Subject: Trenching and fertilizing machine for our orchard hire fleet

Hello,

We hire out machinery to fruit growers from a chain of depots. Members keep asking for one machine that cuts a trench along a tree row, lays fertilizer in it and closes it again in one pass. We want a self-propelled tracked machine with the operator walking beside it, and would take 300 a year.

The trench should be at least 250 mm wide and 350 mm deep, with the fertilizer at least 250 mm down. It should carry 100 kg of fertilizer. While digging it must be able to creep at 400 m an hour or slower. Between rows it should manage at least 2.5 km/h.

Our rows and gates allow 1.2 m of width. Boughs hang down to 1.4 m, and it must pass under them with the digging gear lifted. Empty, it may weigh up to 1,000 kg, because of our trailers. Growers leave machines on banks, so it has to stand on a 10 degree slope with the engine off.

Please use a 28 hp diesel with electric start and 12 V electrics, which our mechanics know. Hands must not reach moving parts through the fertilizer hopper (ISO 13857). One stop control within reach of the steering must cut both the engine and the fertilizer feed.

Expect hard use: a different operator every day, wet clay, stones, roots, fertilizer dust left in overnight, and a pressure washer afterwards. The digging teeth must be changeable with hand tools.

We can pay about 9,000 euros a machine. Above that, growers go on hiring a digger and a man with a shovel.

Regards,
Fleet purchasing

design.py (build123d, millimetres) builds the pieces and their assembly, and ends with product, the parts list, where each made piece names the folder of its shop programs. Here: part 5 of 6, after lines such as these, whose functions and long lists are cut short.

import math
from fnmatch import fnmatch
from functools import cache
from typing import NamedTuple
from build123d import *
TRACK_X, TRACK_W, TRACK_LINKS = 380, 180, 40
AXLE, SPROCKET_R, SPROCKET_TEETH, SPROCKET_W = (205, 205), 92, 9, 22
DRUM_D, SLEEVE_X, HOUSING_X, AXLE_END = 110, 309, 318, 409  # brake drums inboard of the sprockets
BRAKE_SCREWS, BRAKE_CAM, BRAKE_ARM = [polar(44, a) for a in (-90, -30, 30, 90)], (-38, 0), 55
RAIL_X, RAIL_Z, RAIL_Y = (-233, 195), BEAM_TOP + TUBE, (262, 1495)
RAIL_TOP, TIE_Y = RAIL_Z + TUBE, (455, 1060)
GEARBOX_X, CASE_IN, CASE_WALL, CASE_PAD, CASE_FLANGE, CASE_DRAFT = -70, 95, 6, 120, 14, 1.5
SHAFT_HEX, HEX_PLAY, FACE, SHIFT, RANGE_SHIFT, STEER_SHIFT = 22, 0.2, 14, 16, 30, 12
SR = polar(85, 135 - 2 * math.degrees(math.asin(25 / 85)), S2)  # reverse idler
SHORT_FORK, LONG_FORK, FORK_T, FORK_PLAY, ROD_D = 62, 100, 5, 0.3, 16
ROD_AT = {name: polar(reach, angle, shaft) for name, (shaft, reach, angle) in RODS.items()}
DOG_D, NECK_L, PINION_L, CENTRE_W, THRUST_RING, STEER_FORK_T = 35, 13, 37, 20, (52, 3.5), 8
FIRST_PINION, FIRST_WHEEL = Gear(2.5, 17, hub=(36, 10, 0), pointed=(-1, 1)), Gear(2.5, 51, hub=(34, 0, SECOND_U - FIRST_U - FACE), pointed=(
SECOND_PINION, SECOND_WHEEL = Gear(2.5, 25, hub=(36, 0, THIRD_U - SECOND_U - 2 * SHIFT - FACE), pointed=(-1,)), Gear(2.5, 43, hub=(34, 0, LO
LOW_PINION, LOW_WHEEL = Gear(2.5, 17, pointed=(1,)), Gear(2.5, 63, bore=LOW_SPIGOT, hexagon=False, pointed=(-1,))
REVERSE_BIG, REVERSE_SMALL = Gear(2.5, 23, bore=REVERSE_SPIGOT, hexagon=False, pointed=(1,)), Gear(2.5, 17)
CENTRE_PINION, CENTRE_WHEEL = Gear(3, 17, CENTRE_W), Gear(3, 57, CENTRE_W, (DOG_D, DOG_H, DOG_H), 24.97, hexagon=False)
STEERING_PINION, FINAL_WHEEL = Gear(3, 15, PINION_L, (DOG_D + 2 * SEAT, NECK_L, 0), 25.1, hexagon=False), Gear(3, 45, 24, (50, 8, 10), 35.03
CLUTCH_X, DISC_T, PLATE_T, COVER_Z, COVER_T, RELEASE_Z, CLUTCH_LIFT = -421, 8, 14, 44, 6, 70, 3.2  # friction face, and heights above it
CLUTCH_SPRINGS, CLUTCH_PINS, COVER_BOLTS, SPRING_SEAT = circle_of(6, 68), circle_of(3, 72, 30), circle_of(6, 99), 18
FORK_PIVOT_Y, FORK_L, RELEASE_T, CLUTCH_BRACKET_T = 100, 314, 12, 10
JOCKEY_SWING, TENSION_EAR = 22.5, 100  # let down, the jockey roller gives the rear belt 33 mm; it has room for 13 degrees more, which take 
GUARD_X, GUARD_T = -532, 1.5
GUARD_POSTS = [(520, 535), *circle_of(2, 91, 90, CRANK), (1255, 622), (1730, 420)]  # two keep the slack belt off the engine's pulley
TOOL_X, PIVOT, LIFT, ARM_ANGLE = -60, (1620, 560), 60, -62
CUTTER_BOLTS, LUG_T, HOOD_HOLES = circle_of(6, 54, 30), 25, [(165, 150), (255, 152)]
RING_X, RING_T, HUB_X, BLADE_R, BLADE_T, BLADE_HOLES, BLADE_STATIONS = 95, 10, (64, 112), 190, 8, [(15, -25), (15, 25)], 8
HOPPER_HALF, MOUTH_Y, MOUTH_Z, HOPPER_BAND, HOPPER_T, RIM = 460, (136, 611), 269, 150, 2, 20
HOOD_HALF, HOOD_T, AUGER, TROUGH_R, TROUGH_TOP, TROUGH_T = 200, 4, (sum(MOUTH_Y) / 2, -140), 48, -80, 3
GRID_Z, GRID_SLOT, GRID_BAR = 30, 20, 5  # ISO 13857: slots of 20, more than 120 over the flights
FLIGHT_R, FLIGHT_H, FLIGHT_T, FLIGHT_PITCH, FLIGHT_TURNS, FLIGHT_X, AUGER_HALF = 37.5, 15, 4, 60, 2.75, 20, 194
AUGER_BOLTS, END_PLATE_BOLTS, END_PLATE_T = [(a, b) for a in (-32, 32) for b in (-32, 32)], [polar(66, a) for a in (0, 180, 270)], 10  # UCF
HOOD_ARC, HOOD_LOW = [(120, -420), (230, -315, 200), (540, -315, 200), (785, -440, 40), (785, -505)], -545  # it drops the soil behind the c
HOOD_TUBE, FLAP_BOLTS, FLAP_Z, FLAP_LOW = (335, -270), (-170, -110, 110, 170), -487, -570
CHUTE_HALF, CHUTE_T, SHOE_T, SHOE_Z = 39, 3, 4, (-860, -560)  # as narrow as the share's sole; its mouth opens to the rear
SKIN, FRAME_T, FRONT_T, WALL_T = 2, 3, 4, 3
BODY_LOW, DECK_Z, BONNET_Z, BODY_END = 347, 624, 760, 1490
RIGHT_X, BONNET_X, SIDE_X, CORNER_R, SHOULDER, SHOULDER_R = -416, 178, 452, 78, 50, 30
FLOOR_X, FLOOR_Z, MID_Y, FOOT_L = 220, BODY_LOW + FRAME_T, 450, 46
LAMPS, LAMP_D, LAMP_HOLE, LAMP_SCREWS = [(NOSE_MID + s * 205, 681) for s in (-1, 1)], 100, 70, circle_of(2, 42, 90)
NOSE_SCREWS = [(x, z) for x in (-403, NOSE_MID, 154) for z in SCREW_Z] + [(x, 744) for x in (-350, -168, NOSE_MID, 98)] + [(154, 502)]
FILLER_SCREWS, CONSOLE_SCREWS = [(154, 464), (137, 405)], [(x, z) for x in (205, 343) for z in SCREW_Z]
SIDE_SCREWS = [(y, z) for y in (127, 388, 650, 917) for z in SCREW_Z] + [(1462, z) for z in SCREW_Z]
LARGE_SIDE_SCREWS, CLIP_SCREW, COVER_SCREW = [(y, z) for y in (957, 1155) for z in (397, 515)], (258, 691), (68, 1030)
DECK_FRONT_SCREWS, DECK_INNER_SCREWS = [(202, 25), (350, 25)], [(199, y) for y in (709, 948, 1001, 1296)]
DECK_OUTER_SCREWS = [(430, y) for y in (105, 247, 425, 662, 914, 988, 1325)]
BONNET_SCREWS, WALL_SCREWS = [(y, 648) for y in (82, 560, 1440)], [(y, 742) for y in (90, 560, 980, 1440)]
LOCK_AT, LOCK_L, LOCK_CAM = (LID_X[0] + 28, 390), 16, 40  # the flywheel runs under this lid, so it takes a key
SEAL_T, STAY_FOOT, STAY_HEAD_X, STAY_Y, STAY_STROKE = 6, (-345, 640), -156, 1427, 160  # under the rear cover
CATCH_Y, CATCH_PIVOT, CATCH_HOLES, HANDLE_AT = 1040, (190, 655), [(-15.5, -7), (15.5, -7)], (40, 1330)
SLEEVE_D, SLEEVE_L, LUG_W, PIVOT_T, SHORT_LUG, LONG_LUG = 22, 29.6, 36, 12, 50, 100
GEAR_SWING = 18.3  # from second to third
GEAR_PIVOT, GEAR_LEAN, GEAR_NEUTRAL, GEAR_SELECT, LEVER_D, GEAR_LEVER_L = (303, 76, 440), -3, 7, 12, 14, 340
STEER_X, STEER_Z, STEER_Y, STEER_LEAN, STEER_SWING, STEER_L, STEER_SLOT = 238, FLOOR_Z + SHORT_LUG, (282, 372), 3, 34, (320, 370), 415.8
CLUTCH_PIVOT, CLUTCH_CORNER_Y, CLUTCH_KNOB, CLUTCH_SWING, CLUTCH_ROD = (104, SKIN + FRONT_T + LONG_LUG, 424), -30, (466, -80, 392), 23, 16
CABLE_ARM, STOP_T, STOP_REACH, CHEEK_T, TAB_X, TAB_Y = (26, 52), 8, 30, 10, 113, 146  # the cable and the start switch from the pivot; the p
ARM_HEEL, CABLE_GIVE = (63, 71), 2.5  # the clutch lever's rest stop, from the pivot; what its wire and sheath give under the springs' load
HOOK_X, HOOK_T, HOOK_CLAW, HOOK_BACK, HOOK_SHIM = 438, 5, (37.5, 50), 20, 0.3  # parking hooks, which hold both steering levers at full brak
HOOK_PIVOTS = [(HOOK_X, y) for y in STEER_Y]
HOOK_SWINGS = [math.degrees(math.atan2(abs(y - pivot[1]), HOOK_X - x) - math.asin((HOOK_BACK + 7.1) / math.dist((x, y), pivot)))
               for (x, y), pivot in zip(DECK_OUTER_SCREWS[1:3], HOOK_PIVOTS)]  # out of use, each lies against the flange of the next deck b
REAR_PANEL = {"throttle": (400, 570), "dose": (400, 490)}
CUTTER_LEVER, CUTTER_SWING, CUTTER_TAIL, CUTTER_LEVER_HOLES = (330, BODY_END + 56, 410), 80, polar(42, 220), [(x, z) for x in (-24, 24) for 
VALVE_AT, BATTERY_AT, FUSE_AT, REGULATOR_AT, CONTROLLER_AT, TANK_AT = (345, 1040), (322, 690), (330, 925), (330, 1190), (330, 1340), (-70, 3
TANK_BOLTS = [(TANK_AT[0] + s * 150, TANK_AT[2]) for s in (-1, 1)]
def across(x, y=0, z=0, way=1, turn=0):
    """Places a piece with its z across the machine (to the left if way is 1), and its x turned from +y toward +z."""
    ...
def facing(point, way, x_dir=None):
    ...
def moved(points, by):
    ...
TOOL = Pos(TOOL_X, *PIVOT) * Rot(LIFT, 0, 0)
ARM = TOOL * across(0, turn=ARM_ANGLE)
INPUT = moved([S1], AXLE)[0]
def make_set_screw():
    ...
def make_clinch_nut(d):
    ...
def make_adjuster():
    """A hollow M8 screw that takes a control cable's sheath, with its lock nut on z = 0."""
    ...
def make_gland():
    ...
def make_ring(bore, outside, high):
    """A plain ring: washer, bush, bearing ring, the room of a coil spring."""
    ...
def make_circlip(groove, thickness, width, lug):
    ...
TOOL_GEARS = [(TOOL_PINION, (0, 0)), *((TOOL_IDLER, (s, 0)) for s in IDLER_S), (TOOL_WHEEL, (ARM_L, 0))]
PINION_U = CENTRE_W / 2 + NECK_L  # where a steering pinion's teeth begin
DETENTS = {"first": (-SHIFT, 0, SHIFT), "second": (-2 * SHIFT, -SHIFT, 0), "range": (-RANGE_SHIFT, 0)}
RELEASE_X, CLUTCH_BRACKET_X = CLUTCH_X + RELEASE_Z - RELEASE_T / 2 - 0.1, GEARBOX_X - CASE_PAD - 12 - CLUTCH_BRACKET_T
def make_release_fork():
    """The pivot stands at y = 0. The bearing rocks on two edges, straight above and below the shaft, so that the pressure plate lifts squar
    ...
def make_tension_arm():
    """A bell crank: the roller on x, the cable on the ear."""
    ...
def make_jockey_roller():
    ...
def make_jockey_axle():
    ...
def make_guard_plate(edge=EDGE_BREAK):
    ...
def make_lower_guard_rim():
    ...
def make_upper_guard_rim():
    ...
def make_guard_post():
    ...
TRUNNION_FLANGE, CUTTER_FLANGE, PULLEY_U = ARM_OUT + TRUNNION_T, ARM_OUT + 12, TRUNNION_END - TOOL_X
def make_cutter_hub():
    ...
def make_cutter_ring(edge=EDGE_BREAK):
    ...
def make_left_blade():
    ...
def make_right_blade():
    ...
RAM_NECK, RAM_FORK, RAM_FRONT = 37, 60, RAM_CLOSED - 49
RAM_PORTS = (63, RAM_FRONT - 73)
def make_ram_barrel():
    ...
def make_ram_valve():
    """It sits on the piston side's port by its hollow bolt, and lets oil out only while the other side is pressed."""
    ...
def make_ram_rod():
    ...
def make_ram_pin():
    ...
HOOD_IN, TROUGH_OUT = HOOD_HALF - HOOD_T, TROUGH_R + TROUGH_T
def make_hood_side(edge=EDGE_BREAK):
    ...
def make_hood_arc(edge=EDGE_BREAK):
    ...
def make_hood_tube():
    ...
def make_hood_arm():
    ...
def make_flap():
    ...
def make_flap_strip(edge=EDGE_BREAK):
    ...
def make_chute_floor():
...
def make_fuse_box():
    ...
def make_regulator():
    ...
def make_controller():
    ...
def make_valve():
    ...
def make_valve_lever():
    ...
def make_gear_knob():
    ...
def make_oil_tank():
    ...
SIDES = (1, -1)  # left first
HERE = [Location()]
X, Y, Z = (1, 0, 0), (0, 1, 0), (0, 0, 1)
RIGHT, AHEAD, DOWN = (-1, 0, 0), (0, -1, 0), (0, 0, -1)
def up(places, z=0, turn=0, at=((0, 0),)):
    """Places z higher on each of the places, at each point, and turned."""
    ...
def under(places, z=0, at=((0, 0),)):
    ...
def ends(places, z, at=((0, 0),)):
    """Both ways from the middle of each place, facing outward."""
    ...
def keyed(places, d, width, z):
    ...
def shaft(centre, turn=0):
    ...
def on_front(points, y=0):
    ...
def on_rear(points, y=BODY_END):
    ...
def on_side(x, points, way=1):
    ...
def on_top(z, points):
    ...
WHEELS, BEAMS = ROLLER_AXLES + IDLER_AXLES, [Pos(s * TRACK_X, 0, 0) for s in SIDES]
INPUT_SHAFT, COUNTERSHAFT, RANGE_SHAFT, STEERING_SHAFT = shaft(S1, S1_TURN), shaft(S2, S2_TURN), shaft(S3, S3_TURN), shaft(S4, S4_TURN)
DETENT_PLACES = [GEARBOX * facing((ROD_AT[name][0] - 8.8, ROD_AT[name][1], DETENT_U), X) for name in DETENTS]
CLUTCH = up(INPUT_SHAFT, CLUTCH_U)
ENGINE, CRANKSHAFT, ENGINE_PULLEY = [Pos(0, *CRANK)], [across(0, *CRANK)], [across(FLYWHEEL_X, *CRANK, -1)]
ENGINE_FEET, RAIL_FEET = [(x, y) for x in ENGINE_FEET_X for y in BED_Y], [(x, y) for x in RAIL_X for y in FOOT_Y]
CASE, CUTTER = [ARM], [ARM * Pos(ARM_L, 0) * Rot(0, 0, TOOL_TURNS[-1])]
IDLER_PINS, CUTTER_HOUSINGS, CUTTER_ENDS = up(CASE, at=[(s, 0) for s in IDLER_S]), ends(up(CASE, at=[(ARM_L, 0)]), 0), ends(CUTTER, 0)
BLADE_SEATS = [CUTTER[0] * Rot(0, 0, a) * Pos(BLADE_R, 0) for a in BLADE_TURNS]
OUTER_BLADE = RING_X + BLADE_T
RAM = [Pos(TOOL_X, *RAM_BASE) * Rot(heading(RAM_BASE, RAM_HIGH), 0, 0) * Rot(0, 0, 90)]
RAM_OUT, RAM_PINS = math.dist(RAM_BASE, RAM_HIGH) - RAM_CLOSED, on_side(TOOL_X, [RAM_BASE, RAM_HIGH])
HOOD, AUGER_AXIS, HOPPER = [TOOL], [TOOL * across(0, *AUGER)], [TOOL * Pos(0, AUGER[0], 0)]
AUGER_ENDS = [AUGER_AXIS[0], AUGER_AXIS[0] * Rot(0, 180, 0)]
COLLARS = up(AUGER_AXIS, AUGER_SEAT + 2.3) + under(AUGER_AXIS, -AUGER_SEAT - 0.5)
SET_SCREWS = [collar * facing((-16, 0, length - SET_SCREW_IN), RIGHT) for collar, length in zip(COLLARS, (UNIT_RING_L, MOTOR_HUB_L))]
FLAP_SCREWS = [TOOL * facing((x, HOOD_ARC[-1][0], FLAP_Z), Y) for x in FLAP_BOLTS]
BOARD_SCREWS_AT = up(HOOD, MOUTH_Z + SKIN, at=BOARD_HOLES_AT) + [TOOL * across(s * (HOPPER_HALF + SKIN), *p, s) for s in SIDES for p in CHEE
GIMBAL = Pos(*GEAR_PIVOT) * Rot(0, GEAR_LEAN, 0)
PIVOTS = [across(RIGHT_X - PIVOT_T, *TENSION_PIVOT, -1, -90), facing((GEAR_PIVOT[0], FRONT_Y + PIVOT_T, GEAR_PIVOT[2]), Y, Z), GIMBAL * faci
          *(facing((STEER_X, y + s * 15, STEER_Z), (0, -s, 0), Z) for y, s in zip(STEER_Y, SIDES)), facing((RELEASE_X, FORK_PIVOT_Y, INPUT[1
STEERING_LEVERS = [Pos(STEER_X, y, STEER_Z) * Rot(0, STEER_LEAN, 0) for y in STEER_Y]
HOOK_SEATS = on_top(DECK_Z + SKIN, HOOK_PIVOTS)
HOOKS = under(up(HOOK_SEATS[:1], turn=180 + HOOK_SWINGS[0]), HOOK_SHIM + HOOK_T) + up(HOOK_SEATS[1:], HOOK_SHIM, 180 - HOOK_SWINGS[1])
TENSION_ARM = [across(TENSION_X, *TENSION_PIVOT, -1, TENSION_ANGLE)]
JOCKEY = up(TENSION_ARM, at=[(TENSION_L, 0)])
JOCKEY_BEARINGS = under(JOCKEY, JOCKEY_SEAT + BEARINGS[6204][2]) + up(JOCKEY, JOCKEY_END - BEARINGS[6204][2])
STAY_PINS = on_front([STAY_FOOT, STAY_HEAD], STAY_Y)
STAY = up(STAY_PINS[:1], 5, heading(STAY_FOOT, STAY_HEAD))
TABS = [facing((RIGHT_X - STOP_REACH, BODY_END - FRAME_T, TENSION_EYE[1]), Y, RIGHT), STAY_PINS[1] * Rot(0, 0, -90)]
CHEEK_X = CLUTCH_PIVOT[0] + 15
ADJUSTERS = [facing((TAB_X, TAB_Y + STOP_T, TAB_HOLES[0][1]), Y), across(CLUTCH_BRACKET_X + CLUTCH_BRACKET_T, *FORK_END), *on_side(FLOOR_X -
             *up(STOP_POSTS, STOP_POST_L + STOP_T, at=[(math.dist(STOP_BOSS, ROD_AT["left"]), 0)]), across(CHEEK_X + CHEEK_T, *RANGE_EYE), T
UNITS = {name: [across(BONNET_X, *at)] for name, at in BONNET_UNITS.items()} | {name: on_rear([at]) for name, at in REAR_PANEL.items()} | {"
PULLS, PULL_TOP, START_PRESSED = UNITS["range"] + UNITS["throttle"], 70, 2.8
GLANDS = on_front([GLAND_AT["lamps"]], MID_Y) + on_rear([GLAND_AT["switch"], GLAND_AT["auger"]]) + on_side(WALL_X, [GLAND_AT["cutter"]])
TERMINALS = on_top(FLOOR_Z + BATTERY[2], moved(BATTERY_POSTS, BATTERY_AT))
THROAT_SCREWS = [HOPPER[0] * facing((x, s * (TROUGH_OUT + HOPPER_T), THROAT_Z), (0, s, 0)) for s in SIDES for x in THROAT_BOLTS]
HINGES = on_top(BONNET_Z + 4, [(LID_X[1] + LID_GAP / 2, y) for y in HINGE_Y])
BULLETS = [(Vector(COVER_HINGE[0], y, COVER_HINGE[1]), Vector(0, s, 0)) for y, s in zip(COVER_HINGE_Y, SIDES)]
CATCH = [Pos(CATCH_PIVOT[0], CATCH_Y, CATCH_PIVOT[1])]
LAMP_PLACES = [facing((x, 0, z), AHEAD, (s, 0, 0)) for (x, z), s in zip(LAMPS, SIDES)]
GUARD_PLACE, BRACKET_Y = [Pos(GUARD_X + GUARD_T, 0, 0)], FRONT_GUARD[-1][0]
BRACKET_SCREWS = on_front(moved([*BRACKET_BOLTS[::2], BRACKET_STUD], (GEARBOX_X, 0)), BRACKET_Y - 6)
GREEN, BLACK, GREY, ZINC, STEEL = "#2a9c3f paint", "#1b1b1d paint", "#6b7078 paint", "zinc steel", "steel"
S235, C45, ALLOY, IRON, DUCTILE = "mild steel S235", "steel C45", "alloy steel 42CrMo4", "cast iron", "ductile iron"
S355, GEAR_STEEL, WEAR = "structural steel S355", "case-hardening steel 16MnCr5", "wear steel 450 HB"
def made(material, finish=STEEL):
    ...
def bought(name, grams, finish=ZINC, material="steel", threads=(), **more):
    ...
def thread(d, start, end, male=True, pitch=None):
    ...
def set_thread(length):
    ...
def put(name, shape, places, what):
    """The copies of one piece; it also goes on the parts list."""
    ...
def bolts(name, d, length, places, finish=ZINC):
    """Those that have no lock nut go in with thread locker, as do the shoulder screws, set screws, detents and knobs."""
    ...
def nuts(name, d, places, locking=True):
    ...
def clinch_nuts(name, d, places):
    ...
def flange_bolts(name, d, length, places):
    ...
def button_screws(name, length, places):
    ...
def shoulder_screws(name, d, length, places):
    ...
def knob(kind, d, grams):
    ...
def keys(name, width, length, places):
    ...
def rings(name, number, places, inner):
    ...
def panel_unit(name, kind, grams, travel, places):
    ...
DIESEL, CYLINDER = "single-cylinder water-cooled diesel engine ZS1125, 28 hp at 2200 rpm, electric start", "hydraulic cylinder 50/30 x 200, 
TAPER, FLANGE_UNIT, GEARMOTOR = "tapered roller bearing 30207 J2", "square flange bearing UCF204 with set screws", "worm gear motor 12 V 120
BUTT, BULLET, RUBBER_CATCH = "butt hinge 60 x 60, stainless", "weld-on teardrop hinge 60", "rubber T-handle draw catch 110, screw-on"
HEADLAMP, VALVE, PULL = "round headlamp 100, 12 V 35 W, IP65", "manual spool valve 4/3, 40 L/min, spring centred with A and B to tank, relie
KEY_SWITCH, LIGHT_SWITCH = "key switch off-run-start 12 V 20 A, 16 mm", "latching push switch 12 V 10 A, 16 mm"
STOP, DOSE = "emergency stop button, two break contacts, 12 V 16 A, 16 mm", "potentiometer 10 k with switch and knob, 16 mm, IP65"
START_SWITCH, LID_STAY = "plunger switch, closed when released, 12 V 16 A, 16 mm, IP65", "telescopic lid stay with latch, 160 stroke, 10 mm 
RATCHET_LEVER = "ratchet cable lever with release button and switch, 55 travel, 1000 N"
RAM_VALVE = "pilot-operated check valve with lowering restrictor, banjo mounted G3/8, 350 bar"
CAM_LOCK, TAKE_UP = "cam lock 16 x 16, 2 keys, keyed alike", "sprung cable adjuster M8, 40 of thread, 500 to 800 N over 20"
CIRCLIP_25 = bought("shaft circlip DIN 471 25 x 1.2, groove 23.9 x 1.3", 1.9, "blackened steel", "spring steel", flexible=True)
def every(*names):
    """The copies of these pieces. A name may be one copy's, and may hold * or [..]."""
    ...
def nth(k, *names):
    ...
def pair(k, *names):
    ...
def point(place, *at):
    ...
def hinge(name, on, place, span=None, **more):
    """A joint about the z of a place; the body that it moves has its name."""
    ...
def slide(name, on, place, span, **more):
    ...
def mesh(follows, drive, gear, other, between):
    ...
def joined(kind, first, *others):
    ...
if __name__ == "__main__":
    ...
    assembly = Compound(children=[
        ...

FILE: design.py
        *flange_bolts("Cutter housing bolt", 8, 20, up(CUTTER_HOUSINGS, CUTTER_FLANGE, at=CUTTER_BOLTS)),  # Cutter housing bolt
        *put("Cutter hub", make_cutter_hub(), CUTTER_ENDS, made(S235, BLACK)),  # Cutter hub
        *put("Cutter ring", make_cutter_ring(), up(CUTTER_ENDS, RING_X - RING_T), made(S355, BLACK)),  # Cutter ring
        *put("Left blade", make_left_blade(), up(BLADE_SEATS[::2], RING_X) + up(BLADE_SEATS[::2], -OUTER_BLADE), made(ALLOY, BLACK)),  # Left blade
        *put("Right blade", make_right_blade(), up(BLADE_SEATS[1::2], OUTER_BLADE) + up(BLADE_SEATS[1::2], -RING_X), made(ALLOY, BLACK)),  # Right blade
        *flange_bolts("Blade bolt", 10, 20, up(BLADE_SEATS, OUTER_BLADE, at=BLADE_HOLES) + under(BLADE_SEATS, -OUTER_BLADE, BLADE_HOLES)),  # Blade bolt
        *put("Ram barrel", make_ram_barrel(), RAM, bought(CYLINDER, 3912, BLACK, threads=[thread(16.7, (RAM_PORTS[0], 0, 40), (RAM_PORTS[0], 0, 28), False, 1.337)])),  # Ram barrel
        *put("Ram valve", make_ram_valve(), up(RAM, 40, at=[(RAM_PORTS[0], 0)]), bought(RAM_VALVE, 620, threads=[thread(16.7, (0, 0, 0), (0, 0, -11), pitch=1.337)])),  # Ram valve
        *put("Ram rod", make_ram_rod(), up(RAM, at=[(RAM_OUT, 0)]), bought(CYLINDER, 2791, "chrome")),  # Ram rod
        *put("Ram pin", make_ram_pin(), RAM_PINS, made(C45, ZINC)),  # Ram pin
        *put("Ram circlip", make_circlip(23.9, 1.2, 3, 4.4), under(RAM_PINS, -RAM_FORK / 2 - 0.35), CIRCLIP_25),  # Ram circlip
        *put("Hood side", make_hood_side(), up(HOOD, at=[(HOOD_IN, 0), (-HOOD_HALF, 0)]), made(S235, GREEN)),  # Hood side
        *put("Hood arc", make_hood_arc(), HOOD, made(S235, GREEN)),  # Hood arc
        *put("Hood tube", make_hood_tube(), [TOOL * across(-HOOD_IN, *HOOD_TUBE)], made(S235, GREEN)),  # Hood tube
        *put("Hood arm", make_hood_arm(), up(HOOD, at=[(LUG_T / 2, 0), (-LUG_T / 2 - 8, 0)]), made(S235, GREEN)),  # Hood arm
        *bolts("Hood bolt", 16, 65, up(CASE, LUG_T / 2 + 8, at=HOOD_HOLES)),  # Hood bolt
        *nuts("Hood nut", 16, under(CASE, -LUG_T / 2 - 8, HOOD_HOLES)),  # Hood nut
        *put("Trough", make_trough(), [TOOL * Pos(0, *AUGER)], made(S235, GREEN)),  # Trough
        *put("Outlet cap", make_outlet_cap(), up(HOPPER, TROUGH_TOP - 8), made(S235, GREEN)),  # Outlet cap
        *put("Chute floor", make_chute_floor(), HOOD, made(S235, GREEN)),  # Chute floor
        *put("Chute roof", make_chute_roof(), HOOD, made(S235, GREEN)),  # Chute roof
        *put("Chute cheek", make_chute_cheek(), up(HOOD, at=[(CHUTE_HALF, 0), (-CHUTE_HALF - CHUTE_T, 0)]), made(S235, GREEN)),  # Chute cheek
        *put("Chute shoe", make_chute_shoe(), HOOD, made(S355, GREEN)),  # Chute shoe
        *put("Flap", make_flap(), up(HOOD, at=[(0, HOOD_ARC[-1][0] + WALL_T)]), made("rubber", "black rubber")),  # Flap
        *put("Flap strip", make_flap_strip(), up(HOOD, at=[(0, HOOD_ARC[-1][0] + WALL_T + 5)]), made(S235, ZINC)),  # Flap strip
        *bolts("Flap bolt", 8, 25, under(FLAP_SCREWS)),  # Flap bolt
        *nuts("Flap nut", 8, up(FLAP_SCREWS, 2 * WALL_T + 5)),  # Flap nut
        *put("Auger shaft", make_auger_shaft(), AUGER_AXIS, made(S235, ZINC)),  # Auger shaft
        *put("Auger tube", make_auger_tube(), up(AUGER_AXIS, -AUGER_HALF), made(S235, ZINC)),  # Auger tube
        *put("Auger disc", make_auger_disc(), ends(AUGER_AXIS, AUGER_HALF - FRAME_T - 3), made(S235, ZINC)),  # Auger disc
        *put("Left flight", make_left_flight(), up(AUGER_AXIS, FLIGHT_X), made(S235, ZINC)),  # Left flight
        *put("Right flight", make_right_flight(), up(AUGER_AXIS, -FLIGHT_X - FLIGHT_TURNS * FLIGHT_PITCH, 360 * FLIGHT_TURNS), made(S235, ZINC)),  # Right flight
        *put("Auger end plate", make_auger_end_plate(), up(AUGER_ENDS, HOOD_HALF), made(S235, GREEN)),  # Auger end plate
        *bolts("End plate bolt", 8, 25, up(AUGER_ENDS, AUGER_SEAT, at=END_PLATE_BOLTS)),  # End plate bolt
        *nuts("End plate nut", 8, under(AUGER_ENDS, HOOD_IN, END_PLATE_BOLTS)),  # End plate nut
        *put("Auger bearing housing", make_flange_unit(), up(AUGER_AXIS, AUGER_SEAT), bought(FLANGE_UNIT, 520, "#2a4a8c paint", IRON)),  # Auger bearing housing
        *put("Auger bearing ring", make_flange_unit_ring(), COLLARS[:1], bought(FLANGE_UNIT, 90, STEEL, threads=set_thread(UNIT_RING_L))),  # Auger bearing ring
        *put("Auger motor case", make_auger_motor(), under(AUGER_AXIS, -AUGER_SEAT), bought(GEARMOTOR, 2900, BLACK, "aluminium")),  # Auger motor case
        *put("Auger motor hub", make_auger_motor_hub(), COLLARS[1:], bought(GEARMOTOR, 150, STEEL, threads=set_thread(MOTOR_HUB_L))),  # Auger motor hub
        *put("Set screw", make_set_screw(), SET_SCREWS, {"bought": "ISO4026 M6x6"}),  # Set screw
        *keys("Auger key", 6, 32, keyed(AUGER_AXIS, 20, 6, AUGER_KEY)),  # Auger key
        *bolts("Auger bolt", 10, 20, up(AUGER_ENDS, AUGER_SEAT + 11, at=AUGER_BOLTS)),  # Auger bolt
        *put("Hopper front", make_hopper_front(), HOPPER, made(S235, GREEN)),  # Hopper front
        *put("Hopper rear", make_hopper_rear(), up(HOPPER, turn=180), made(S235, GREEN)),  # Hopper rear
        *put("Hopper left end", make_hopper_left_end(), up(HOPPER, turn=90), made(S235, GREEN)),  # Hopper left end
        *put("Hopper right end", make_hopper_right_end(), up(HOPPER, turn=-90), made(S235, GREEN)),  # Hopper right end
        *put("Hopper grid", make_hopper_grid(), up(HOPPER, GRID_Z), made(S235, GREEN)),  # Hopper grid
        *flange_bolts("Throat bolt", 6, 12, THROAT_SCREWS),  # Throat bolt
        *clinch_nuts("Throat clinch nut", 6, under(THROAT_SCREWS, -HOPPER_T - TROUGH_T)),  # Throat clinch nut
        *put("Splash board", make_splash_board(), HOOD, made(S235, GREEN)),  # Splash board
        *put("Left cheek", make_left_cheek(), HOOD, made(S235, GREEN)),  # Left cheek
        *put("Right cheek", make_right_cheek(), HOOD, made(S235, GREEN)),  # Right cheek
        *flange_bolts("Board bolt", 6, 12, BOARD_SCREWS_AT),  # Board bolt
        *nuts("Board nut", 6, under(BOARD_SCREWS_AT, -SKIN - HOPPER_T)),  # Board nut
        *put("Front bulkhead", make_front_bulkhead(), HERE, made(S235, BLACK)),  # Front bulkhead
        *put("Mid bulkhead", make_mid_bulkhead(), HERE, made(S235, BLACK)),  # Mid bulkhead
        *put("Rear bulkhead", make_rear_bulkhead(), HERE, made(S235, BLACK)),  # Rear bulkhead
        *put("Side frame", make_side_frame(), HERE, made(S235, BLACK)),  # Side frame
        *put("Deck rail", make_deck_rail(), HERE, made(S235, BLACK)),  # Deck rail
        *put("Right wall", make_right_wall(), HERE, made(S235, BLACK)),  # Right wall
        *put("Front guard", make_front_guard(), [Pos(GEARBOX_X, 0, 0)], made(S235, BLACK)),  # Front guard
        *put("Guard post", make_guard_post(), on_side(RIGHT_X, GUARD_POSTS, -1), made(S235, BLACK)),  # Guard post
        *put("Steering plate", make_steering_plate(), HERE, made(S235, BLACK)),  # Steering plate
        *put("Clutch cheek", make_clutch_cheek(), [Pos(CHEEK_X, 0, 0)], made(S235, BLACK)),  # Clutch cheek
        *put("Clutch tab", make_clutch_tab(), HERE, made(S235, BLACK)),  # Clutch tab
        *put("Tapped tab", make_tapped_tab(), TABS, made(S235, BLACK)),  # Tapped tab
        *clinch_nuts("Front clinch nut", 6, on_rear(NOSE_SCREWS + FILLER_SCREWS + CONSOLE_SCREWS, FRONT_Y) + under(HERE, DECK_Z - FRONT_T, DECK_FRONT_SCREWS[1:])),  # Front clinch nut
        *clinch_nuts("Side clinch nut", 6, on_side(SIDE_IN - FRAME_T, SIDE_SCREWS, -1) + under(HERE, DECK_Z - FRAME_T, DECK_OUTER_SCREWS + HOOK_PIVOTS) + under(HERE, BODY_LOW, ELECTRIC_FEET)),  # Side clinch nut
        *put("Large clinch nut", make_clinch_nut(8), on_side(SIDE_IN - FRAME_T, LARGE_SIDE_SCREWS, -1), bought("self-clinching nut M8, for a 10.5 hole", 3.6, threads=[thread(8, (0, 0, -0.9), (0, 0, 5.5), False)])),  # Large clinch nut
        *clinch_nuts("Rail clinch nut", 6, under(HERE, DECK_Z - FRAME_T, DECK_INNER_SCREWS + DECK_FRONT_SCREWS[:1]) + on_side(RAIL_IN, BONNET_SCREWS, -1)),  # Rail clinch nut
        *clinch_nuts("Catch clinch nut", 5, on_side(RAIL_IN, CATCH_SCREWS, -1)),  # Catch clinch nut
        *clinch_nuts("Wall clinch nut", 6, on_side(WALL_X, WALL_SCREWS)),  # Wall clinch nut
        *clinch_nuts("Rear clinch nut", 6, on_front(CUTTER_LEVER_SCREWS, BODY_END - FRAME_T)),  # Rear clinch nut
        *bolts("Body bolt", 10, 80, on_top(RAIL_TOP + FRAME_T, RAIL_FEET)),  # Body bolt
        *nuts("Body nut", 10, under(HERE, RAIL_Z, RAIL_FEET)),  # Body nut
        *put("Bracket", make_bracket(), [Pos(GEARBOX_X, BRACKET_Y, 0)], made(S235, GREY)),  # Bracket
        *bolts("Bracket bolt", 10, 25, BRACKET_SCREWS[:2], "blackened steel"),  # Bracket bolt
        *nuts("Bracket nut", 10, under(BRACKET_SCREWS[:2], -6 - FRONT_T)),  # Bracket nut
        *bolts("Bracket screw", 8, 25, BRACKET_SCREWS[2:]),  # Bracket screw
        *nuts("Bracket screw nut", 8, under(BRACKET_SCREWS[2:], -6 - FRONT_T)),  # Bracket screw nut
        *put("Long lug", make_long_lug(), PIVOTS[6:], made(S235, BLACK)),  # Long lug
        *put("Short lug", make_short_lug(), PIVOTS[:5], made(S235, BLACK)),  # Short lug
        *put("Fork lug", make_fork_lug(), PIVOTS[5:6], made(S235, BLACK)),  # Fork lug
        *put("Pivot sleeve", make_pivot_sleeve(), up(PIVOTS, 0.2), made(S235, ZINC)),  # Pivot sleeve
        *shoulder_screws("Pivot screw", 12, 30, PIVOTS[:6]),  # Pivot screw
        *shoulder_screws("Clutch screw", 12, 30 + CHEEK_T, PIVOTS[6:]),  # Clutch screw
        *put("Cable arm", make_cable_arm(), up(PIVOTS[6:], SLEEVE_L - FORK_T - 0.2, -90), made(S355, ZINC)),  # Cable arm
        *put("Steering arm", make_steering_arm(), up(PIVOTS[3:5], 0.4), made(S355, ZINC)),  # Steering arm
        *put("Cable adjuster", make_adjuster(), ADJUSTERS, bought("control cable adjuster M8 with lock nut", 14, threads=[thread(8, (0, 0, 0), (0, 0, -STOP_T))])),  # Cable adjuster
        *put("Clutch lever", make_clutch_lever(), [Pos(*CLUTCH_PIVOT)], made(S355, ZINC)),  # Clutch lever
        *put("Clutch knob", make_ball_knob(CLUTCH_ROD), [facing(CLUTCH_KNOB, CLUTCH_PATH[2] - CLUTCH_PATH[1])], knob("ball knob 42", CLUTCH_ROD, 35)),  # Clutch knob

        *put("Release fork", make_release_fork(), [Pos(RELEASE_X, FORK_PIVOT_Y, INPUT[1])], made(S355, ZINC)),  # Release fork
        *put("Tension arm", make_tension_arm(), TENSION_ARM, made(S355, ZINC)),  # Tension arm
        *put("Jockey axle", make_jockey_axle(), JOCKEY, made(S355, ZINC)),  # Jockey axle
        *put("Jockey roller", make_jockey_roller(), JOCKEY, made(IRON)),  # Jockey roller
        *rings("Jockey bearing inner", 6204, JOCKEY_BEARINGS, True),  # Jockey bearing inner
        *rings("Jockey bearing outer", 6204, JOCKEY_BEARINGS, False),  # Jockey bearing outer
        *put("Cutter lever base", make_cutter_lever_base(), [Pos(*CUTTER_LEVER)], bought(RATCHET_LEVER, 520, threads=[thread(8, (0, CUTTER_TAIL[0], 80), (0, CUTTER_TAIL[0], 72), False)])),  # Cutter lever base
        *put("Cable take-up", make_take_up(), up([Pos(*CUTTER_LEVER)], 80, at=[(0, CUTTER_TAIL[0])]), bought(TAKE_UP, 110, threads=[thread(8, (0, 0, 0), (0, 0, -38))])),  # Cable take-up
        *put("Cutter lever", make_cutter_lever(), [Pos(*CUTTER_LEVER)], bought(RATCHET_LEVER, 480, BLACK)),  # Cutter lever
        *flange_bolts("Lever bolt", 6, 12, on_rear(CUTTER_LEVER_SCREWS, BODY_END + 4)),  # Lever bolt
        *put("Gear lever", make_gear_lever(), [GIMBAL], made(S355, ZINC)),  # Gear lever
        *put("Gear knob", make_gear_knob(), up([GIMBAL], GEAR_LEVER_L), knob("gear knob 46", LEVER_D, 40)),  # Gear knob
        *put("Left steering lever", make_left_steering_lever(), STEERING_LEVERS[:1], made(ALLOY, ZINC)),  # Left steering lever
        *put("Right steering lever", make_right_steering_lever(), STEERING_LEVERS[1:], made(ALLOY, ZINC)),  # Right steering lever
        *put("Short grip", make_grip(34), up(STEERING_LEVERS[:1], STEER_L[0]), knob("lever grip 34", 12, 12)),  # Short grip
        *put("Long grip", make_grip(78), up(STEERING_LEVERS[1:], STEER_L[1]), knob("lever grip 78", 12, 24)),  # Long grip
        *put("Oil tank", make_oil_tank(), [Pos(*TANK_AT)], bought("hydraulic oil tank 3 L with filler, breather and strainer", 2100, BLACK)),  # Oil tank
        *bolts("Tank bolt", 8, 20, on_front(TANK_BOLTS, MID_Y - 4)),  # Tank bolt
        *nuts("Tank nut", 8, on_rear(TANK_BOLTS, MID_Y + FRAME_T)),  # Tank nut
        *put("Valve body", make_valve(), on_top(FLOOR_Z, [VALVE_AT]), bought(VALVE, 2300, BLACK, IRON)),  # Valve body
        *put("Valve lever", make_valve_lever(), on_top(VALVE_Z, [VALVE_AT]), bought(VALVE, 200)),  # Valve lever
        *put("Battery", make_battery(), on_top(FLOOR_Z, [BATTERY_AT]), bought("lead-acid starter battery 12 V 70 Ah, L3", 17000, "black plastic", "PP")),  # Battery
        *put("Battery tray", make_battery_tray(), on_top(FLOOR_Z, [BATTERY_AT]), made(S235, ZINC)),  # Battery tray
        *put("Battery strap", make_battery_strap(), on_top(FLOOR_Z + FRAME_T, [BATTERY_AT]), made(S235, ZINC)),  # Battery strap
        *put("Plus terminal", make_terminal(), TERMINALS[:1], bought("battery clamp with 300 A fuse and cover", 160, "#c0281e plastic", "brass")),  # Plus terminal
        *put("Minus terminal", make_terminal(), TERMINALS[1:], bought("battery clamp with cover", 120, "black plastic", "brass")),  # Minus terminal
        *put("Fuse box", make_fuse_box(), on_top(FLOOR_Z, [FUSE_AT]), bought("sealed fuse box 12 V, IP66, with four self-resetting blade breakers of 30, 20, 15 and 10 A and a minus bar", 160, "black plastic", "PA6")),  # Fuse box
        *put("Regulator", make_regulator(), on_top(FLOOR_Z, [REGULATOR_AT]), bought("rectifier and regulator 14 V 20 A", 280, "aluminium", "aluminium")),  # Regulator
        *flange_bolts("Foot bolt", 6, 10, on_top(FLOOR_Z + 3, ELECTRIC_FEET[:-2])),  # Foot bolt
        *flange_bolts("Strap bolt", 6, 12, on_top(FLOOR_Z + FRAME_T + SKIN, ELECTRIC_FEET[-2:])),  # Strap bolt
        *put("Speed controller", make_controller(), on_top(FLOOR_Z, [CONTROLLER_AT]), bought("potted PWM speed controller 12 V 20 A, IP67, with remote potentiometer and restart lock", 320, "aluminium", "aluminium")),  # Speed controller
        *put("Gland", make_gland(), GLANDS, bought("cable gland M16 x 1.5 for 4 to 8 mm, IP68", 6, "black plastic", "PA6", [thread(16, (0, 0, 0), (0, 0, -8), pitch=1.5)])),  # Gland
        *put("Gland nut", make_panel_nut(), under(GLANDS, -FRAME_T), bought("gland lock nut M16 x 1.5, 19 across flats", 4, threads=[thread(16, (0, 0, 0), (0, 0, 4), False, 1.5)])),  # Gland nut
        *put("Nose", make_nose(), HERE, made(S235, GREEN)),  # Nose
        *put("Nose filler", make_nose_filler(), HERE, made(S235, GREEN)),  # Nose filler
        *put("Lever strip", make_lever_strip(), HERE, made(S235, ZINC)),  # Lever strip
        *flange_bolts("Nose bolt", 6, 12, on_front(NOSE_SCREWS + FILLER_SCREWS[:1])),  # Nose bolt
        *flange_bolts("Strip bolt", 6, 16, on_front(FILLER_SCREWS[1:], -WALL_T)),  # Strip bolt
        *put("Lamp body", make_lamp(), LAMP_PLACES, bought(HEADLAMP, 260, "chrome", threads=[thread(5, (*p, 0), (*p, 9), False) for p in LAMP_SCREWS])),  # Lamp body
        *put("Lamp lens", make_lamp_lens(), LAMP_PLACES, bought(HEADLAMP, 60, "clear", "glass")),  # Lamp lens
        *button_screws("Lamp screw", 12, under(LAMP_PLACES, -FRONT_Y, LAMP_SCREWS)),  # Lamp screw
        *put("Side cover", make_side_cover(), HERE, made(S235, GREEN)),  # Side cover
        *flange_bolts("Side bolt", 6, 12, on_front(CONSOLE_SCREWS) + on_side(SIDE_X, SIDE_SCREWS)),  # Side bolt
        *flange_bolts("Large side bolt", 8, 16, on_side(SIDE_X, LARGE_SIDE_SCREWS)),  # Large side bolt
        *put("Deck", make_deck(), HERE, made(S235, GREEN)),  # Deck
        *put("Gate", make_gate(), HERE, made(S235, GREEN)),  # Gate
        *flange_bolts("Deck bolt", 6, 12, on_top(DECK_Z + SKIN, DECK_FRONT_SCREWS + DECK_INNER_SCREWS + DECK_OUTER_SCREWS)),  # Deck bolt
        *put("Parking hook", make_parking_hook(), HOOKS, made(S355, GREEN)),  # Parking hook
        *put("Hook shim", make_ring(8, 14, HOOK_SHIM), HOOK_SEATS, bought("shim ring DIN 988 8 x 14 x 0.3", 0.2, STEEL)),  # Hook shim
        *put("Hook spring", make_ring(8.4, 16, 0.5), up(HOOK_SEATS, HOOK_SHIM + HOOK_T), {"bought": "DIN137 M8"}),  # Hook spring
        *shoulder_screws("Hook screw", 8, 6, HOOK_SEATS),  # Hook screw
        *put("Bonnet", make_bonnet(), HERE, made(S235, GREEN)),  # Bonnet
        *put("Visor", make_visor(), HERE, made(S235, GREEN)),  # Visor
        *flange_bolts("Bonnet bolt", 6, 12, on_side(BONNET_X, BONNET_SCREWS) + on_side(RIGHT_X - SKIN, WALL_SCREWS, -1)),  # Bonnet bolt
        *button_screws("Clip screw", 10, on_side(BONNET_X, [CLIP_SCREW])),  # Clip screw
        *nuts("Clip nut", 5, on_side(BONNET_X - SKIN, [CLIP_SCREW], -1)),  # Clip nut
        *put("Lid", make_lid(), HERE, made(S235, GREEN)),  # Lid
        *put("Lock barrel", make_lock_barrel(), UNITS["lock"], bought(CAM_LOCK, 12, "chrome", "zinc", [thread(16, (0, 0, 0), (0, 0, -LOCK_L), pitch=1)])),  # Lock barrel
        *put("Lock plug", make_lock_plug(), UNITS["lock"], bought(CAM_LOCK, 10, "chrome", "zinc", [thread(5, (0, 0, -LOCK_L - 2), (0, 0, 7 - LOCK_L), False)])),  # Lock plug
        *put("Lock cam", make_lock_cam(), UNITS["lock"], bought("offset cam 40 for a cam lock, square hole 7", 12)),  # Lock cam
        *button_screws("Lock screw", 8, under(UNITS["lock"], -LOCK_L - 2.2)),  # Lock screw
        *put("Hinge fixed leaf", make_fixed_leaf(), HINGES, bought(BUTT, 38, "stainless steel", "stainless steel")),  # Hinge fixed leaf
        *put("Hinge lid leaf", make_lid_leaf(), up(HINGES, turn=180), bought(BUTT, 30, "stainless steel", "stainless steel")),  # Hinge lid leaf
        *button_screws("Hinge screw", 12, on_top(BONNET_Z + 2, LID_SCREWS[0] + LID_SCREWS[1])),  # Hinge screw
        *nuts("Hinge nut", 5, under(HERE, ROOF_Z, LID_SCREWS[0] + LID_SCREWS[1])),  # Hinge nut
        *put("Rear cover", make_rear_cover(), HERE, made(S235, GREEN)),  # Rear cover
        *put("Cover seal", make_cover_seal(), HERE, made("foam", "black rubber")),  # Cover seal
        *put("Stay post", make_stay_post(), on_front([STAY_FOOT], BODY_END - FRAME_T), made(S235, BLACK)),  # Stay post
        *put("Stay tube", make_stay_tube(), STAY, bought(LID_STAY, 95)),  # Stay tube
        *put("Stay rod", make_stay_rod(), STAY, bought(LID_STAY, 85)),  # Stay rod
        *shoulder_screws("Stay screw", 10, 10, STAY_PINS),  # Stay screw
        *put("Bullet pin", make_bullet_pin(), [facing(at, along, X) for at, along in BULLETS], bought(BULLET, 30, GREEN)),  # Bullet pin
        *put("Bullet socket", make_bullet_socket(), [facing(at, -along, Z) for at, along in BULLETS], bought(BULLET, 20, GREEN)),  # Bullet socket
        *put("Handle", make_handle(), on_top(COVER_TOP, [HANDLE_AT]), bought("bow handle 80, M6", 60, "chrome", threads=[thread(6, (x, 0, 0), (x, 0, 12), False) for x in (-40, 40)])),  # Handle
        *flange_bolts("Handle bolt", 6, 12, under(HERE, COVER_TOP - SKIN, HANDLE_SCREWS)),  # Handle bolt
        *flange_bolts("Cover screw", 6, 12, on_top(COVER_TOP, [COVER_SCREW])),  # Cover screw
        *nuts("Cover nut", 6, under(HERE, COVER_TOP - SKIN, [COVER_SCREW])),  # Cover nut
        *put("Catch base", make_catch_base(), CATCH, bought(RUBBER_CATCH, 25)),  # Catch base
        *put("Catch strap", make_catch_strap(), CATCH, bought(RUBBER_CATCH, 30, "black rubber", "rubber")),  # Catch strap
        *button_screws("Catch screw", 10, on_side(BONNET_X + 2, CATCH_SCREWS)),  # Catch screw
        *put("Catch keeper", make_catch_keeper(), CATCH, bought("weld-on keeper for a rubber draw catch", 25)),  # Catch keeper
        *panel_unit("Pull body", PULL, 60, RANGE_SHIFT, PULLS),  # Pull body
        *put("Pull rod", make_pull_rod(RANGE_SHIFT, PULL_TOP), PULLS, bought(PULL, 45, "chrome")),  # Pull rod
        *put("Pull knob", make_pear_knob(8), up(PULLS, PULL_TOP), bought(PULL, 48, "black plastic", "PP")),  # Pull knob
        *panel_unit("Key switch", KEY_SWITCH, 45, 0.1, UNITS["key"]),  # Key switch
        *put("Key barrel", make_key_barrel(), up(UNITS["key"], turn=90), bought(KEY_SWITCH, 15, "chrome")),  # Key barrel
        *panel_unit("Light switch", LIGHT_SWITCH, 22, 3, UNITS["light"]),  # Light switch
        *put("Light button", make_button(3, 14, 14), UNITS["light"], bought(LIGHT_SWITCH, 3, "black plastic", "PA6")),  # Light button
        *panel_unit("Emergency switch", STOP, 25, 4, UNITS["stop"]),  # Emergency switch
        *put("Emergency button", make_button(4, 36, 22), UNITS["stop"], bought(STOP, 10, "#c0281e plastic", "PA6")),  # Emergency button
        *panel_unit("Start switch", START_SWITCH, 25, 3, UNITS["start"]),  # Start switch
        *put("Start plunger", make_button(3, 14, 34), up(UNITS["start"], -START_PRESSED), bought(START_SWITCH, 6, "black plastic", "PA6")),  # Start plunger
        *panel_unit("Dose body", DOSE, 20, 0.1, UNITS["dose"]),  # Dose body
        *put("Dose knob", make_button(0, 24, 22), UNITS["dose"], bought(DOSE, 8, "black plastic", "PA6")),  # Dose knob
        *put("Pilot lamp", make_pilot_lamp(), UNITS["pilot"], bought("red pilot lamp 12 V, 16 mm", 12, "#c0281e plastic", "PC", [thread(16, (0, 0, 0), (0, 0, -14), pitch=1)])),  # Pilot lamp
        *put("Panel nut", make_panel_nut(), [under(place, -STOP_T if name == "start" else -FRAME_T if name in REAR_PANEL else -SKIN)[0] for name, place in UNITS.items()], bought("panel nut M16 x 1, 19 across flats", 4, threads=[thread(16, (0, 0, 0), (0, 0, 4), False, 1)])),  # Panel nut
        *put("Guard plate", make_guard_plate(), [Pos(GUARD_X, 0, 0)], made(S235, BLACK)),  # Guard plate
        *put("Lower guard rim", make_lower_guard_rim(), GUARD_PLACE, made(S235, BLACK)),  # Lower guard rim
        *put("Upper guard rim", make_upper_guard_rim(), GUARD_PLACE, made(S235, BLACK)),  # Upper guard rim
        *flange_bolts("Guard bolt", 8, 16, on_side(GUARD_X, GUARD_POSTS, -1)),  # Guard bolt
    ])

    HANDS = {"left": 1, "right": 2}
    PUSH_PULLS = {"range knob": 1, "throttle knob": 2}
    bodies = {
        "frame": every("Track beam"),
        **{f"wheel {k}": every(f"Roller-{k}" if k < 9 else f"Idler-{k - 8}") + pair(k, "Wheel bearing outer", "Wheel seal") for k in range(1, 11)},
        **{f"{hand} sprocket": nth(k, "Sprocket", "Sprocket key", "Final wheel", "Final key", "Seal sleeve", "*board bearing inner", "Large end washer", "End bolt")
           + nth(k + 2, "Large end washer", "End bolt") + every(f"{hand.title()} half axle") for hand, k in HANDS.items()},
        "steering shaft": every("Steering shaft", "Centre wheel", "Steering spring", "Spring washer") + nth(3, "Left bearing inner", "Right bearing inner"),
        **{f"{hand} pinion": nth(k, "Steering pinion", "Thrust ring") for hand, k in HANDS.items()},
        **{f"{hand} rod": nth(k, "Steering rod", "Steering fork") for hand, k in HANDS.items()},
        **{f"{hand} brake": every(f"{hand.title()} brake arm") for hand in HANDS},
        "range shaft": every("Range shaft", "Range spacer", "Centre pinion", "Range circlip") + nth(2, "Left bearing inner", "Right bearing inner"),
        "range slider": every("Range slider", "Low wheel"),
        "range rod": every("Range rod", "Long fork-1"),
        "countershaft": every("Countershaft", "* counter spacer", "First wheel", "Second wheel", "Low pinion", "Third wheel") + nth(1, "Left bearing inner", "Right bearing inner"),
        "reverse idler": every("Reverse idler", "Reverse wheel", "Reverse bush"),
        "input shaft": every("Input shaft", "Left bearing inner-4", "Input bearing inner", "Pump shaft", "Clutch key", "Clutch pulley", "Pulley bearing *",
                             "Bearing spacer-9", "Clutch cover", "Clutch bolt", "Clutch spring", "Small end washer-1", "Small end bolt-1"),
        "clutch disc": every("Clutch disc"),
        "first slider": every("First pinion"),
        "second slider": every("Second slider", "Third pinion"),
        "first rod": every("First rod", "First shift plate", "Short fork-1") + pair(1, "Shift bolt"),
        "second rod": every("Second rod", "Second shift plate", "Short fork-2") + pair(2, "Shift bolt"),
        **{f"{name} detent": nth(k, "Detent ball") for k, name in enumerate(DETENTS, 1)},
        "pressure plate": every("Pressure plate", "Clutch pin", "Release bearing inner", "Release circlip"),
        "release ring": every("Release bearing outer"),
        "release fork": every("Release fork", "Pivot sleeve-6"),
        "crankshaft": every("Engine crankshaft", "Engine pulley", "Pulley bolt"),
        "tension arm": every("Tension arm", "Pivot sleeve-1", "Jockey axle", "Jockey bearing inner", "Bearing spacer-10", "Small end *-4"),
        "jockey": every("Jockey roller", "Jockey bearing outer"),
        "lift": every("Case back", "Case band", "Case flange", "Case gasket", "Case cover", "Cover bolt", "Oil plug-2", "Ram lug", "Ram pin-2", "Ram circlip-2", "* trunnion", "Trunnion *", "Case post", "Pinion bearing outer",
                      "Pivot bearing outer", "Idler pin", "Idler shim", "Idler bearing inner", "Idler bolt", "Bearing spacer-[1-8]", "Share*", "Cutter housing*", "Cutter shim", "Cutter bearing cup", "Cutter seal", "Hood *", "Trough", "Outlet cap",
                      "Chute *", "Flap*", "Auger end plate", "End plate *", "Auger bearing housing", "Auger motor case", "Auger bolt", "Hopper *", "Throat *", "Splash board", "Left cheek", "Right cheek", "Board *"),
        "pivot shaft": every("Pivot shaft", "Pinion bearing inner", "Pivot bearing inner", "Tool pinion", "Tool pulley", "Small end *-[23]"),
        **{f"tool idler {k}": nth(k, "Tool idler") + pair(k, "Idler bearing outer") for k in range(1, 5)},
        "cutter": every("Cutter shaft", "Tool wheel", "Cutter bearing cone", "Wear sleeve", "Cutter hub", "Cutter ring", "* blade", "Blade bolt") + pair(3, "Large end washer", "End bolt"),
        "auger": every("Auger shaft", "Auger tube", "Auger disc", "* flight", "Auger key", "Auger bearing ring", "Auger motor hub", "Set screw"),
        "ram": every("Ram barrel", "Ram valve"),
        "ram rod": every("Ram rod"),
        "clutch lever": every("Clutch lever", "Clutch knob", "Pivot sleeve-7", "Cable arm-1"),
        "shift": every("Pivot sleeve-2", "Short lug-3", "Pivot screw-3"),
        "select": every("Pivot sleeve-3", "Gear lever", "Gear knob"),
        "left lever": every("Left steering lever", "Short grip", "Pivot sleeve-4", "Steering arm-1"),
        "right lever": every("Right steering lever", "Long grip", "Pivot sleeve-5", "Steering arm-2"),
        **{f"{hand} hook": nth(k, "Parking hook") for hand, k in HANDS.items()},
        "valve lever": every("Valve lever"),
        "cutter lever": every("Cutter lever"),
        "start plunger": every("Start plunger"),
        **{name: nth(k, "Pull rod", "Pull knob") for name, k in PUSH_PULLS.items()},
        "key": every("Key barrel"),
        "light button": every("Light button"),
        "stop button": every("Emergency button"),
        "dose knob": every("Dose knob"),
        "lid": every("Lid", "Hinge lid leaf", "Hinge screw-[1-4]", "Hinge nut-[1-4]", "Lock barrel", "Panel nut-9"),
        "lid lock": every("Lock plug", "Lock cam", "Lock screw"),
        "rear cover": every("Rear cover", "Bullet socket", "Handle*", "Cover screw", "Cover nut", "Catch keeper", "Tapped tab-2", "Stay screw-2"),
        "stay": every("Stay tube"),
        "stay rod": every("Stay rod"),
        "catch": every("Catch strap"),
    }

    NEUTRAL, STEER_AFTER = GEAR_NEUTRAL - GEAR_LEAN, STEER_SHIFT / STEER_SWING
    FORK_SWING = math.degrees((CABLE_ARM[0] * math.sin(math.radians(CLUTCH_SWING)) - CABLE_GIVE) / FORK_L)
    BRAKE_SWING, LID_SWING, COVER_SWING, CATCH_SWING = 15, 170, 74.7, 95  # the cover opens to the end of its stay
    joints = [
        *(hinge(f"{hand} sprocket", "frame", across(s * TRACK_X, *AXLE)) for hand, s in zip(HANDS, SIDES)),
        hinge("lift", "frame", across(TOOL_X, *PIVOT), (-LIFT, 0)),
        hinge("cutter", "lift", CUTTER[0]),
        hinge("auger", "lift", AUGER_AXIS[0]),
        hinge("crankshaft", "frame", CRANKSHAFT[0]),
        *(hinge(f"wheel {k}", "frame", place) for k, place in enumerate(WHEELS, 1)),
        hinge("input shaft", "frame", INPUT_SHAFT[0]),
        hinge("countershaft", "frame", COUNTERSHAFT[0]),
        hinge("range shaft", "frame", RANGE_SHAFT[0]),
        hinge("steering shaft", "frame", STEERING_SHAFT[0]),
        hinge("reverse idler", "frame", shaft(SR)[0]),
        hinge("pivot shaft", "lift", ARM),
        *(hinge(f"tool idler {k}", "lift", place) for k, place in enumerate(IDLER_PINS, 1)),
        hinge("ram", "frame", RAM_PINS[0], (-6, 6)),
        slide("ram rod", "ram", RAM[0] * Rot(0, 90, 0), (-RAM_OUT, 200 - RAM_OUT)),
        hinge("clutch lever", "frame", PIVOTS[6], (-CLUTCH_SWING, 0), holds_by="hand"),
        slide("start plunger", "frame", UNITS["start"][0], (START_PRESSED - 3, START_PRESSED)),
        hinge("release fork", "frame", PIVOTS[5], (-FORK_SWING, 0)),
        slide("pressure plate", "input shaft", CLUTCH[0], (0, CLUTCH_LIFT)),  # it slides on its pins in the clutch cover
        slide("clutch disc", "input shaft", CLUTCH[0], (0, CLUTCH_LIFT - 0.2), after={"clutch lever": -CLUTCH_SWING}, holds_by="load"),  # released, it floats clear of both faces
        hinge("release ring", "pressure plate", CLUTCH[0]),
        hinge("shift", "frame", PIVOTS[1], (0, GEAR_SWING), holds_by="hand"),  # in gear the rod's ball detent keeps the lever, and the gate keeps its row
        hinge("select", "shift", PIVOTS[2], (-GEAR_SELECT, 0), after={"shift": NEUTRAL}, holds_by="hand"),
        *(slide(f"{name} rod", "frame", shaft(ROD_AT[name])[0], (-places[-1], -places[0]), holds_by=[f"Detent ball-{k}", f"{name.title()} rod-1"]) for k, (name, places) in enumerate(DETENTS.items(), 1)),
        *(slide(f"{name} detent", "frame", place, (-1.5, 0.1)) for name, place in zip(DETENTS, DETENT_PLACES)),
        slide("first slider", "input shaft", INPUT_SHAFT[0], (-SHIFT, SHIFT)),
        slide("second slider", "input shaft", INPUT_SHAFT[0], (0, 2 * SHIFT)),
        slide("range slider", "range shaft", RANGE_SHAFT[0], (0, RANGE_SHIFT)),
        *(hinge(f"{hand} lever", "frame", facing((STEER_X, STEER_Y[k - 1], STEER_Z), Y), (0, STEER_SWING), holds_by="hand") for hand, k in HANDS.items()),
        *(hinge(f"{hand} hook", "frame", HOOKS[k - 1], (0, HOOK_SWINGS[k - 1]), after={f"{hand} lever": STEER_SWING}, holds_by=[f"Hook spring-{k}", f"Parking hook-{k}"]) for hand, k in HANDS.items()),
        *(slide(f"{hand} rod", "frame", ends(shaft(ROD_AT[hand]), 0)[k - 1], (0, STEER_SHIFT)) for hand, k in HANDS.items()),
        *(slide(f"{hand} pinion", "steering shaft", ends(STEERING_SHAFT, 0)[k - 1], (0, STEER_SHIFT)) for hand, k in HANDS.items()),
        *(hinge(f"{hand} brake", "frame", across(s * HOUSING_X, *moved([BRAKE_CAM], AXLE)[0], -1), (0, BRAKE_SWING)) for hand, s in zip(HANDS, SIDES)),
        hinge("cutter lever", "frame", across(*CUTTER_LEVER, -1), (0, CUTTER_SWING), holds_by=["Cutter lever-1", "Cutter lever base-1"]),
        hinge("tension arm", "frame", PIVOTS[0], (-JOCKEY_SWING, 0)),
        hinge("jockey", "tension arm", JOCKEY[0]),
        hinge("valve lever", "frame", across(*VALVE_AT, VALVE_Z), (-VALVE_SWING, VALVE_SWING), holds_by="hand"),  # its spring centres it
        *(slide(name, "frame", PULLS[k - 1], (0, RANGE_SHIFT), holds_by=[f"Pull rod-{k}", f"Pull body-{k}"]) for name, k in PUSH_PULLS.items()),
        hinge("key", "frame", UNITS["key"][0], (-45, 45), holds_by=["Key barrel-1", "Key switch-1"]),
        hinge("dose knob", "frame", UNITS["dose"][0], (-150, 150), holds_by=["Dose knob-1", "Dose body-1"]),
        slide("light button", "frame", UNITS["light"][0], (-3, 0), holds_by=["Light button-1", "Light switch-1"]),
        slide("stop button", "frame", UNITS["stop"][0], (-4, 0), holds_by=["Emergency button-1", "Emergency switch-1"]),
        hinge("lid", "frame", facing(HINGES[0].position, Y), (0, LID_SWING), after={"lid lock": 90}, holds_by="hand"),
        hinge("lid lock", "lid", UNITS["lock"][0], (0, 90), holds_by=["Lock plug-1", "Lock barrel-1"]),
        hinge("catch", "frame", facing(CATCH[0].position, Y), (0, CATCH_SWING), holds_by=["Catch strap-1", "Catch keeper-1"]),
        hinge("rear cover", "frame", facing(BULLETS[0][0], AHEAD), (0, COVER_SWING), after={"catch": 45, "lift": -LIFT}, holds_by=["Stay rod-1", "Stay tube-1"]),
        hinge("stay", "frame", STAY[0], (0, 62)),
        slide("stay rod", "stay", STAY[0] * Rot(0, 90, 0), (0, STAY_STROKE)),
    ]

    TOOL_TRAIN = [("pivot shaft", "Tool pinion-1"), *((f"tool idler {k}", f"Tool idler-{k}") for k in range(1, 5)), ("cutter", "Tool wheel-1")]
    SLIDERS = {"first": ["First pinion-1", "Short fork-1"], "second": ["Second slider-1", "Short fork-2"], "range": ["Range slider-1", "Long fork-1"]}
    couples = [
        {"follows": "input shaft", "drive": "crankshaft", "between": ["Clutch pulley-1", "Engine pulley-1"], "belt": "Front belt-1"},
        mesh("countershaft", "input shaft", SECOND_WHEEL, SECOND_PINION, ["Second wheel-1", "Second slider-1"]),
        mesh("reverse idler", "countershaft", REVERSE_SMALL, FIRST_WHEEL, ["Reverse idler-1", "First wheel-1"]),
        mesh("range shaft", "countershaft", LOW_WHEEL, LOW_PINION, ["Low wheel-1", "Low pinion-1"]),
        mesh("steering shaft", "range shaft", CENTRE_WHEEL, CENTRE_PINION, ["Centre wheel-1", "Centre pinion-1"]),
        *(mesh(f"{hand} sprocket", "steering shaft", FINAL_WHEEL, STEERING_PINION, [f"Final wheel-{k}", f"Steering pinion-{k}"]) for hand, k in HANDS.items()),
        *({"follows": f"wheel {n}", "drive": f"{hand} sprocket", "between": [f"Roller-{n}" if n < 9 else f"Idler-{k}", f"Sprocket-{k}"], "belt": f"Track-{k}"}
          for hand, k in HANDS.items() for n in (*range(4 * k - 3, 4 * k + 1), 8 + k)),
        {"follows": "pivot shaft", "drive": "crankshaft", "between": ["Tool pulley-1", "Engine pulley-1"], "belt": "Rear belt-1"},
        {"follows": "jockey", "drive": "crankshaft", "between": ["Jockey roller-1", "Engine pulley-1"], "belt": "Rear belt-1", "crossed": True},
        *(mesh(TOOL_TRAIN[k + 1][0], TOOL_TRAIN[k][0], TOOL_GEARS[k + 1][0], TOOL_GEARS[k][0], [TOOL_TRAIN[k + 1][1], TOOL_TRAIN[k][1]]) for k in range(5)),
        {"follows": "second rod", "drive": "shift", "ratio": 2 * SHIFT / GEAR_SWING, "between": ["Second shift plate-1", "Gear lever-1"]},  # in the gate's other row the lever moves the first rod in the same way
        {"follows": "release fork", "drive": "clutch lever", "ratio": FORK_SWING / CLUTCH_SWING, "cable": True},
        *({"follows": f"{hand} rod", "drive": f"{hand} lever", "ratio": STEER_AFTER, "cable": True} for hand in HANDS),
        *({"follows": f"{hand} brake", "drive": f"{hand} lever", "ratio": BRAKE_SWING / STEER_SWING, "cable": True} for hand in HANDS),  # the wire's nipple takes the brake along only once the dogs are out
        {"follows": "range rod", "drive": "range knob", "ratio": 1, "cable": True},
        *({"follows": f"{name} slider", "drive": f"{name} rod", "ratio": 1, "between": between} for name, between in SLIDERS.items()),
        {"follows": "tension arm", "drive": "cutter lever", "ratio": -JOCKEY_SWING / CUTTER_SWING, "cable": True},
    ]

    followers = [
        {"joint": "pressure plate", "between": ["Release bearing outer-1", "Release fork-1"], "toward": -1},
        {"joint": "start plunger", "between": ["Start plunger-1", "Cable arm-1"], "toward": 1},
        *({"joint": f"{hand} pinion", "between": [f"Thrust ring-{k}", f"Steering fork-{k}"], "toward": -1} for hand, k in HANDS.items()),
        *({"joint": f"{name} detent", "between": [f"Detent ball-{k}", f"{name.title()} rod-1"], "toward": 1} for k, name in enumerate(DETENTS, 1)),
    ]

    springs = [
        *({"copy": f"Clutch spring-{k}", "from": ["input shaft", point(CLUTCH[0], *p, COVER_Z)], "to": ["pressure plate", point(CLUTCH[0], *p, SPRING_SEAT)]} for k, p in enumerate(CLUTCH_SPRINGS, 1)),
        *({"copy": f"Steering spring-{k}", "from": ["steering shaft", point(STEERING_SHAFT[0], 0, 0, s * (CASE_IN - 3))], "to": [f"{hand} pinion", point(STEERING_SHAFT[0], 0, 0, s * (PINION_U + PINION_L))]}
          for (hand, k), s in zip(HANDS.items(), SIDES)),
    ]

    CLINCHED = {"Front bulkhead": ["Front clinch nut"], "Rear bulkhead": ["Rear clinch nut"], "Side frame": ["Side clinch nut", "Large clinch nut"], "Deck rail": ["Rail clinch nut", "Catch clinch nut"],
                "Right wall": ["Wall clinch nut"], "Trough": ["Throat clinch nut"]}
    joins = [
        *(j for k in (1, 2) for j in joined("weld", f"Track beam-{k}", "Cross member", f"Tension lug-{k}", *pair(k, "Idler plate")) + joined("weld", f"Frame rail-{k}", "Cross member", "Frame tie", "Engine bed", f"Tower-{3 - k}", *pair(k, "Rail sleeve"), f"* brace-{k}")
          + joined("weld", f"Front brace-{k}", "Cross member") + joined("weld", f"Rear brace-{k}", "Cross member-2") + joined("weld", f"Jack lug-{k}", "Engine bed-1")
          + joined("weld", f"Idler yoke-{k}", f"Tension stud-{k}") + joined("weld", f"Cutter hub-{k}", f"Cutter ring-{k}")
          + joined("weld", f"Case band-{k}", "Case back", "Case flange") + joined("weld", f"Hood side-{k}", "Hood arc", "Hood tube", "Trough")
          + joined("weld", f"Chute cheek-{k}", "Chute floor", "Chute roof", "Trough", "Hood arc")
          + joined("weld", f"Auger disc-{k}", "Auger shaft", "Auger tube") + joined("weld", f"Steering rod-{k}", f"Steering fork-{k}")
          + joined("weld", f"Bullet pin-{k}", "Bonnet") + joined("weld", f"Bullet socket-{k}", "Rear cover")),
        ["Frame rail-2", "Left saddle-1", "weld"], ["Frame rail-1", "Right saddle-1", "weld"], ["Frame tie-1", "Gearbox stay-1", "weld"], ["Frame tie-2", "Ram foot-1", "weld"],
        ["Case band-1", "Case band-2", "weld"], ["Case band-1", "Hood lug-1", "weld"], *joined("weld", "Case band-2", "Ram lug", "Share seat"),
        *joined("weld", "Hood tube-1", "Hood arm"), ["Trough-1", "Outlet cap-1", "weld"], ["Share-1", "Share sole-1", "weld"], ["Chute floor-1", "Chute shoe-1", "weld"],
        *(j for wall in ("Hopper front-1", "Hopper rear-1") for j in joined("weld", wall, "Hopper * end", "Hopper grid")),
        *joined("weld", "Auger tube-1", "* flight"), *joined("weld", "Splash board-1", "Left cheek", "Right cheek"),
        *(j for name in ("Right wall-1", "Side frame-1", "Deck rail-1") for j in joined("weld", name, "* bulkhead")),
        *joined("weld", "Front bulkhead-1", "Front guard", "Long lug", "Short lug-2", "Clutch cheek"), *joined("weld", "Right wall-1", "Guard post", "Short lug-1", "Tapped tab-1"),

        *joined("weld", "Side frame-1", "Short lug-[45]", "Steering plate"), ["Mid bulkhead-1", "Steering plate-1", "weld"], ["Rear bulkhead-1", "Stay post-1", "weld"],
        ["Clutch cheek-1", "Clutch tab-1", "weld"], ["Clutch bracket-1", "Fork lug-1", "weld"], *joined("weld", "Tension arm-1", "Pivot sleeve-1", "Jockey axle"), ["Pivot sleeve-2", "Short lug-3", "weld"],
        ["Pivot sleeve-3", "Gear lever-1", "weld"], *joined("weld", "Pivot sleeve-4", "Left steering lever", "Steering arm-1"), *joined("weld", "Pivot sleeve-5", "Right steering lever", "Steering arm-2"),
        ["Pivot sleeve-6", "Release fork-1", "weld"], *joined("weld", "Pivot sleeve-7", "Clutch lever", "Cable arm-1"),
        *([f"{name.title()} rod-1", fork, "weld"] for name, (_, fork) in SLIDERS.items()),
        ["Deck-1", "Gate-1", "weld"], ["Bonnet-1", "Visor-1", "weld"], *joined("weld", "Rear cover-1", "Catch keeper", "Tapped tab-2"), *joined("weld", "Guard plate-1", "* guard rim"),
        ["Bonnet-1", "Cover seal-1", "glue"], ["Steering shaft-1", "Centre wheel-1", "press"], *joined("press", "Pressure plate-1", "Clutch pin"), *joined("press", "Right case-1", "Case dowel", "Diamond pin"),
        *(j for sheet, nuts_ in CLINCHED.items() for j in joined("press", f"{sheet}-1", *nuts_)),
        *joined("press", "Left case-1", "Rod seal-[1-5]"), *joined("press", "Right case-1", "Rod seal-[6-9]", "Rod seal-10"),
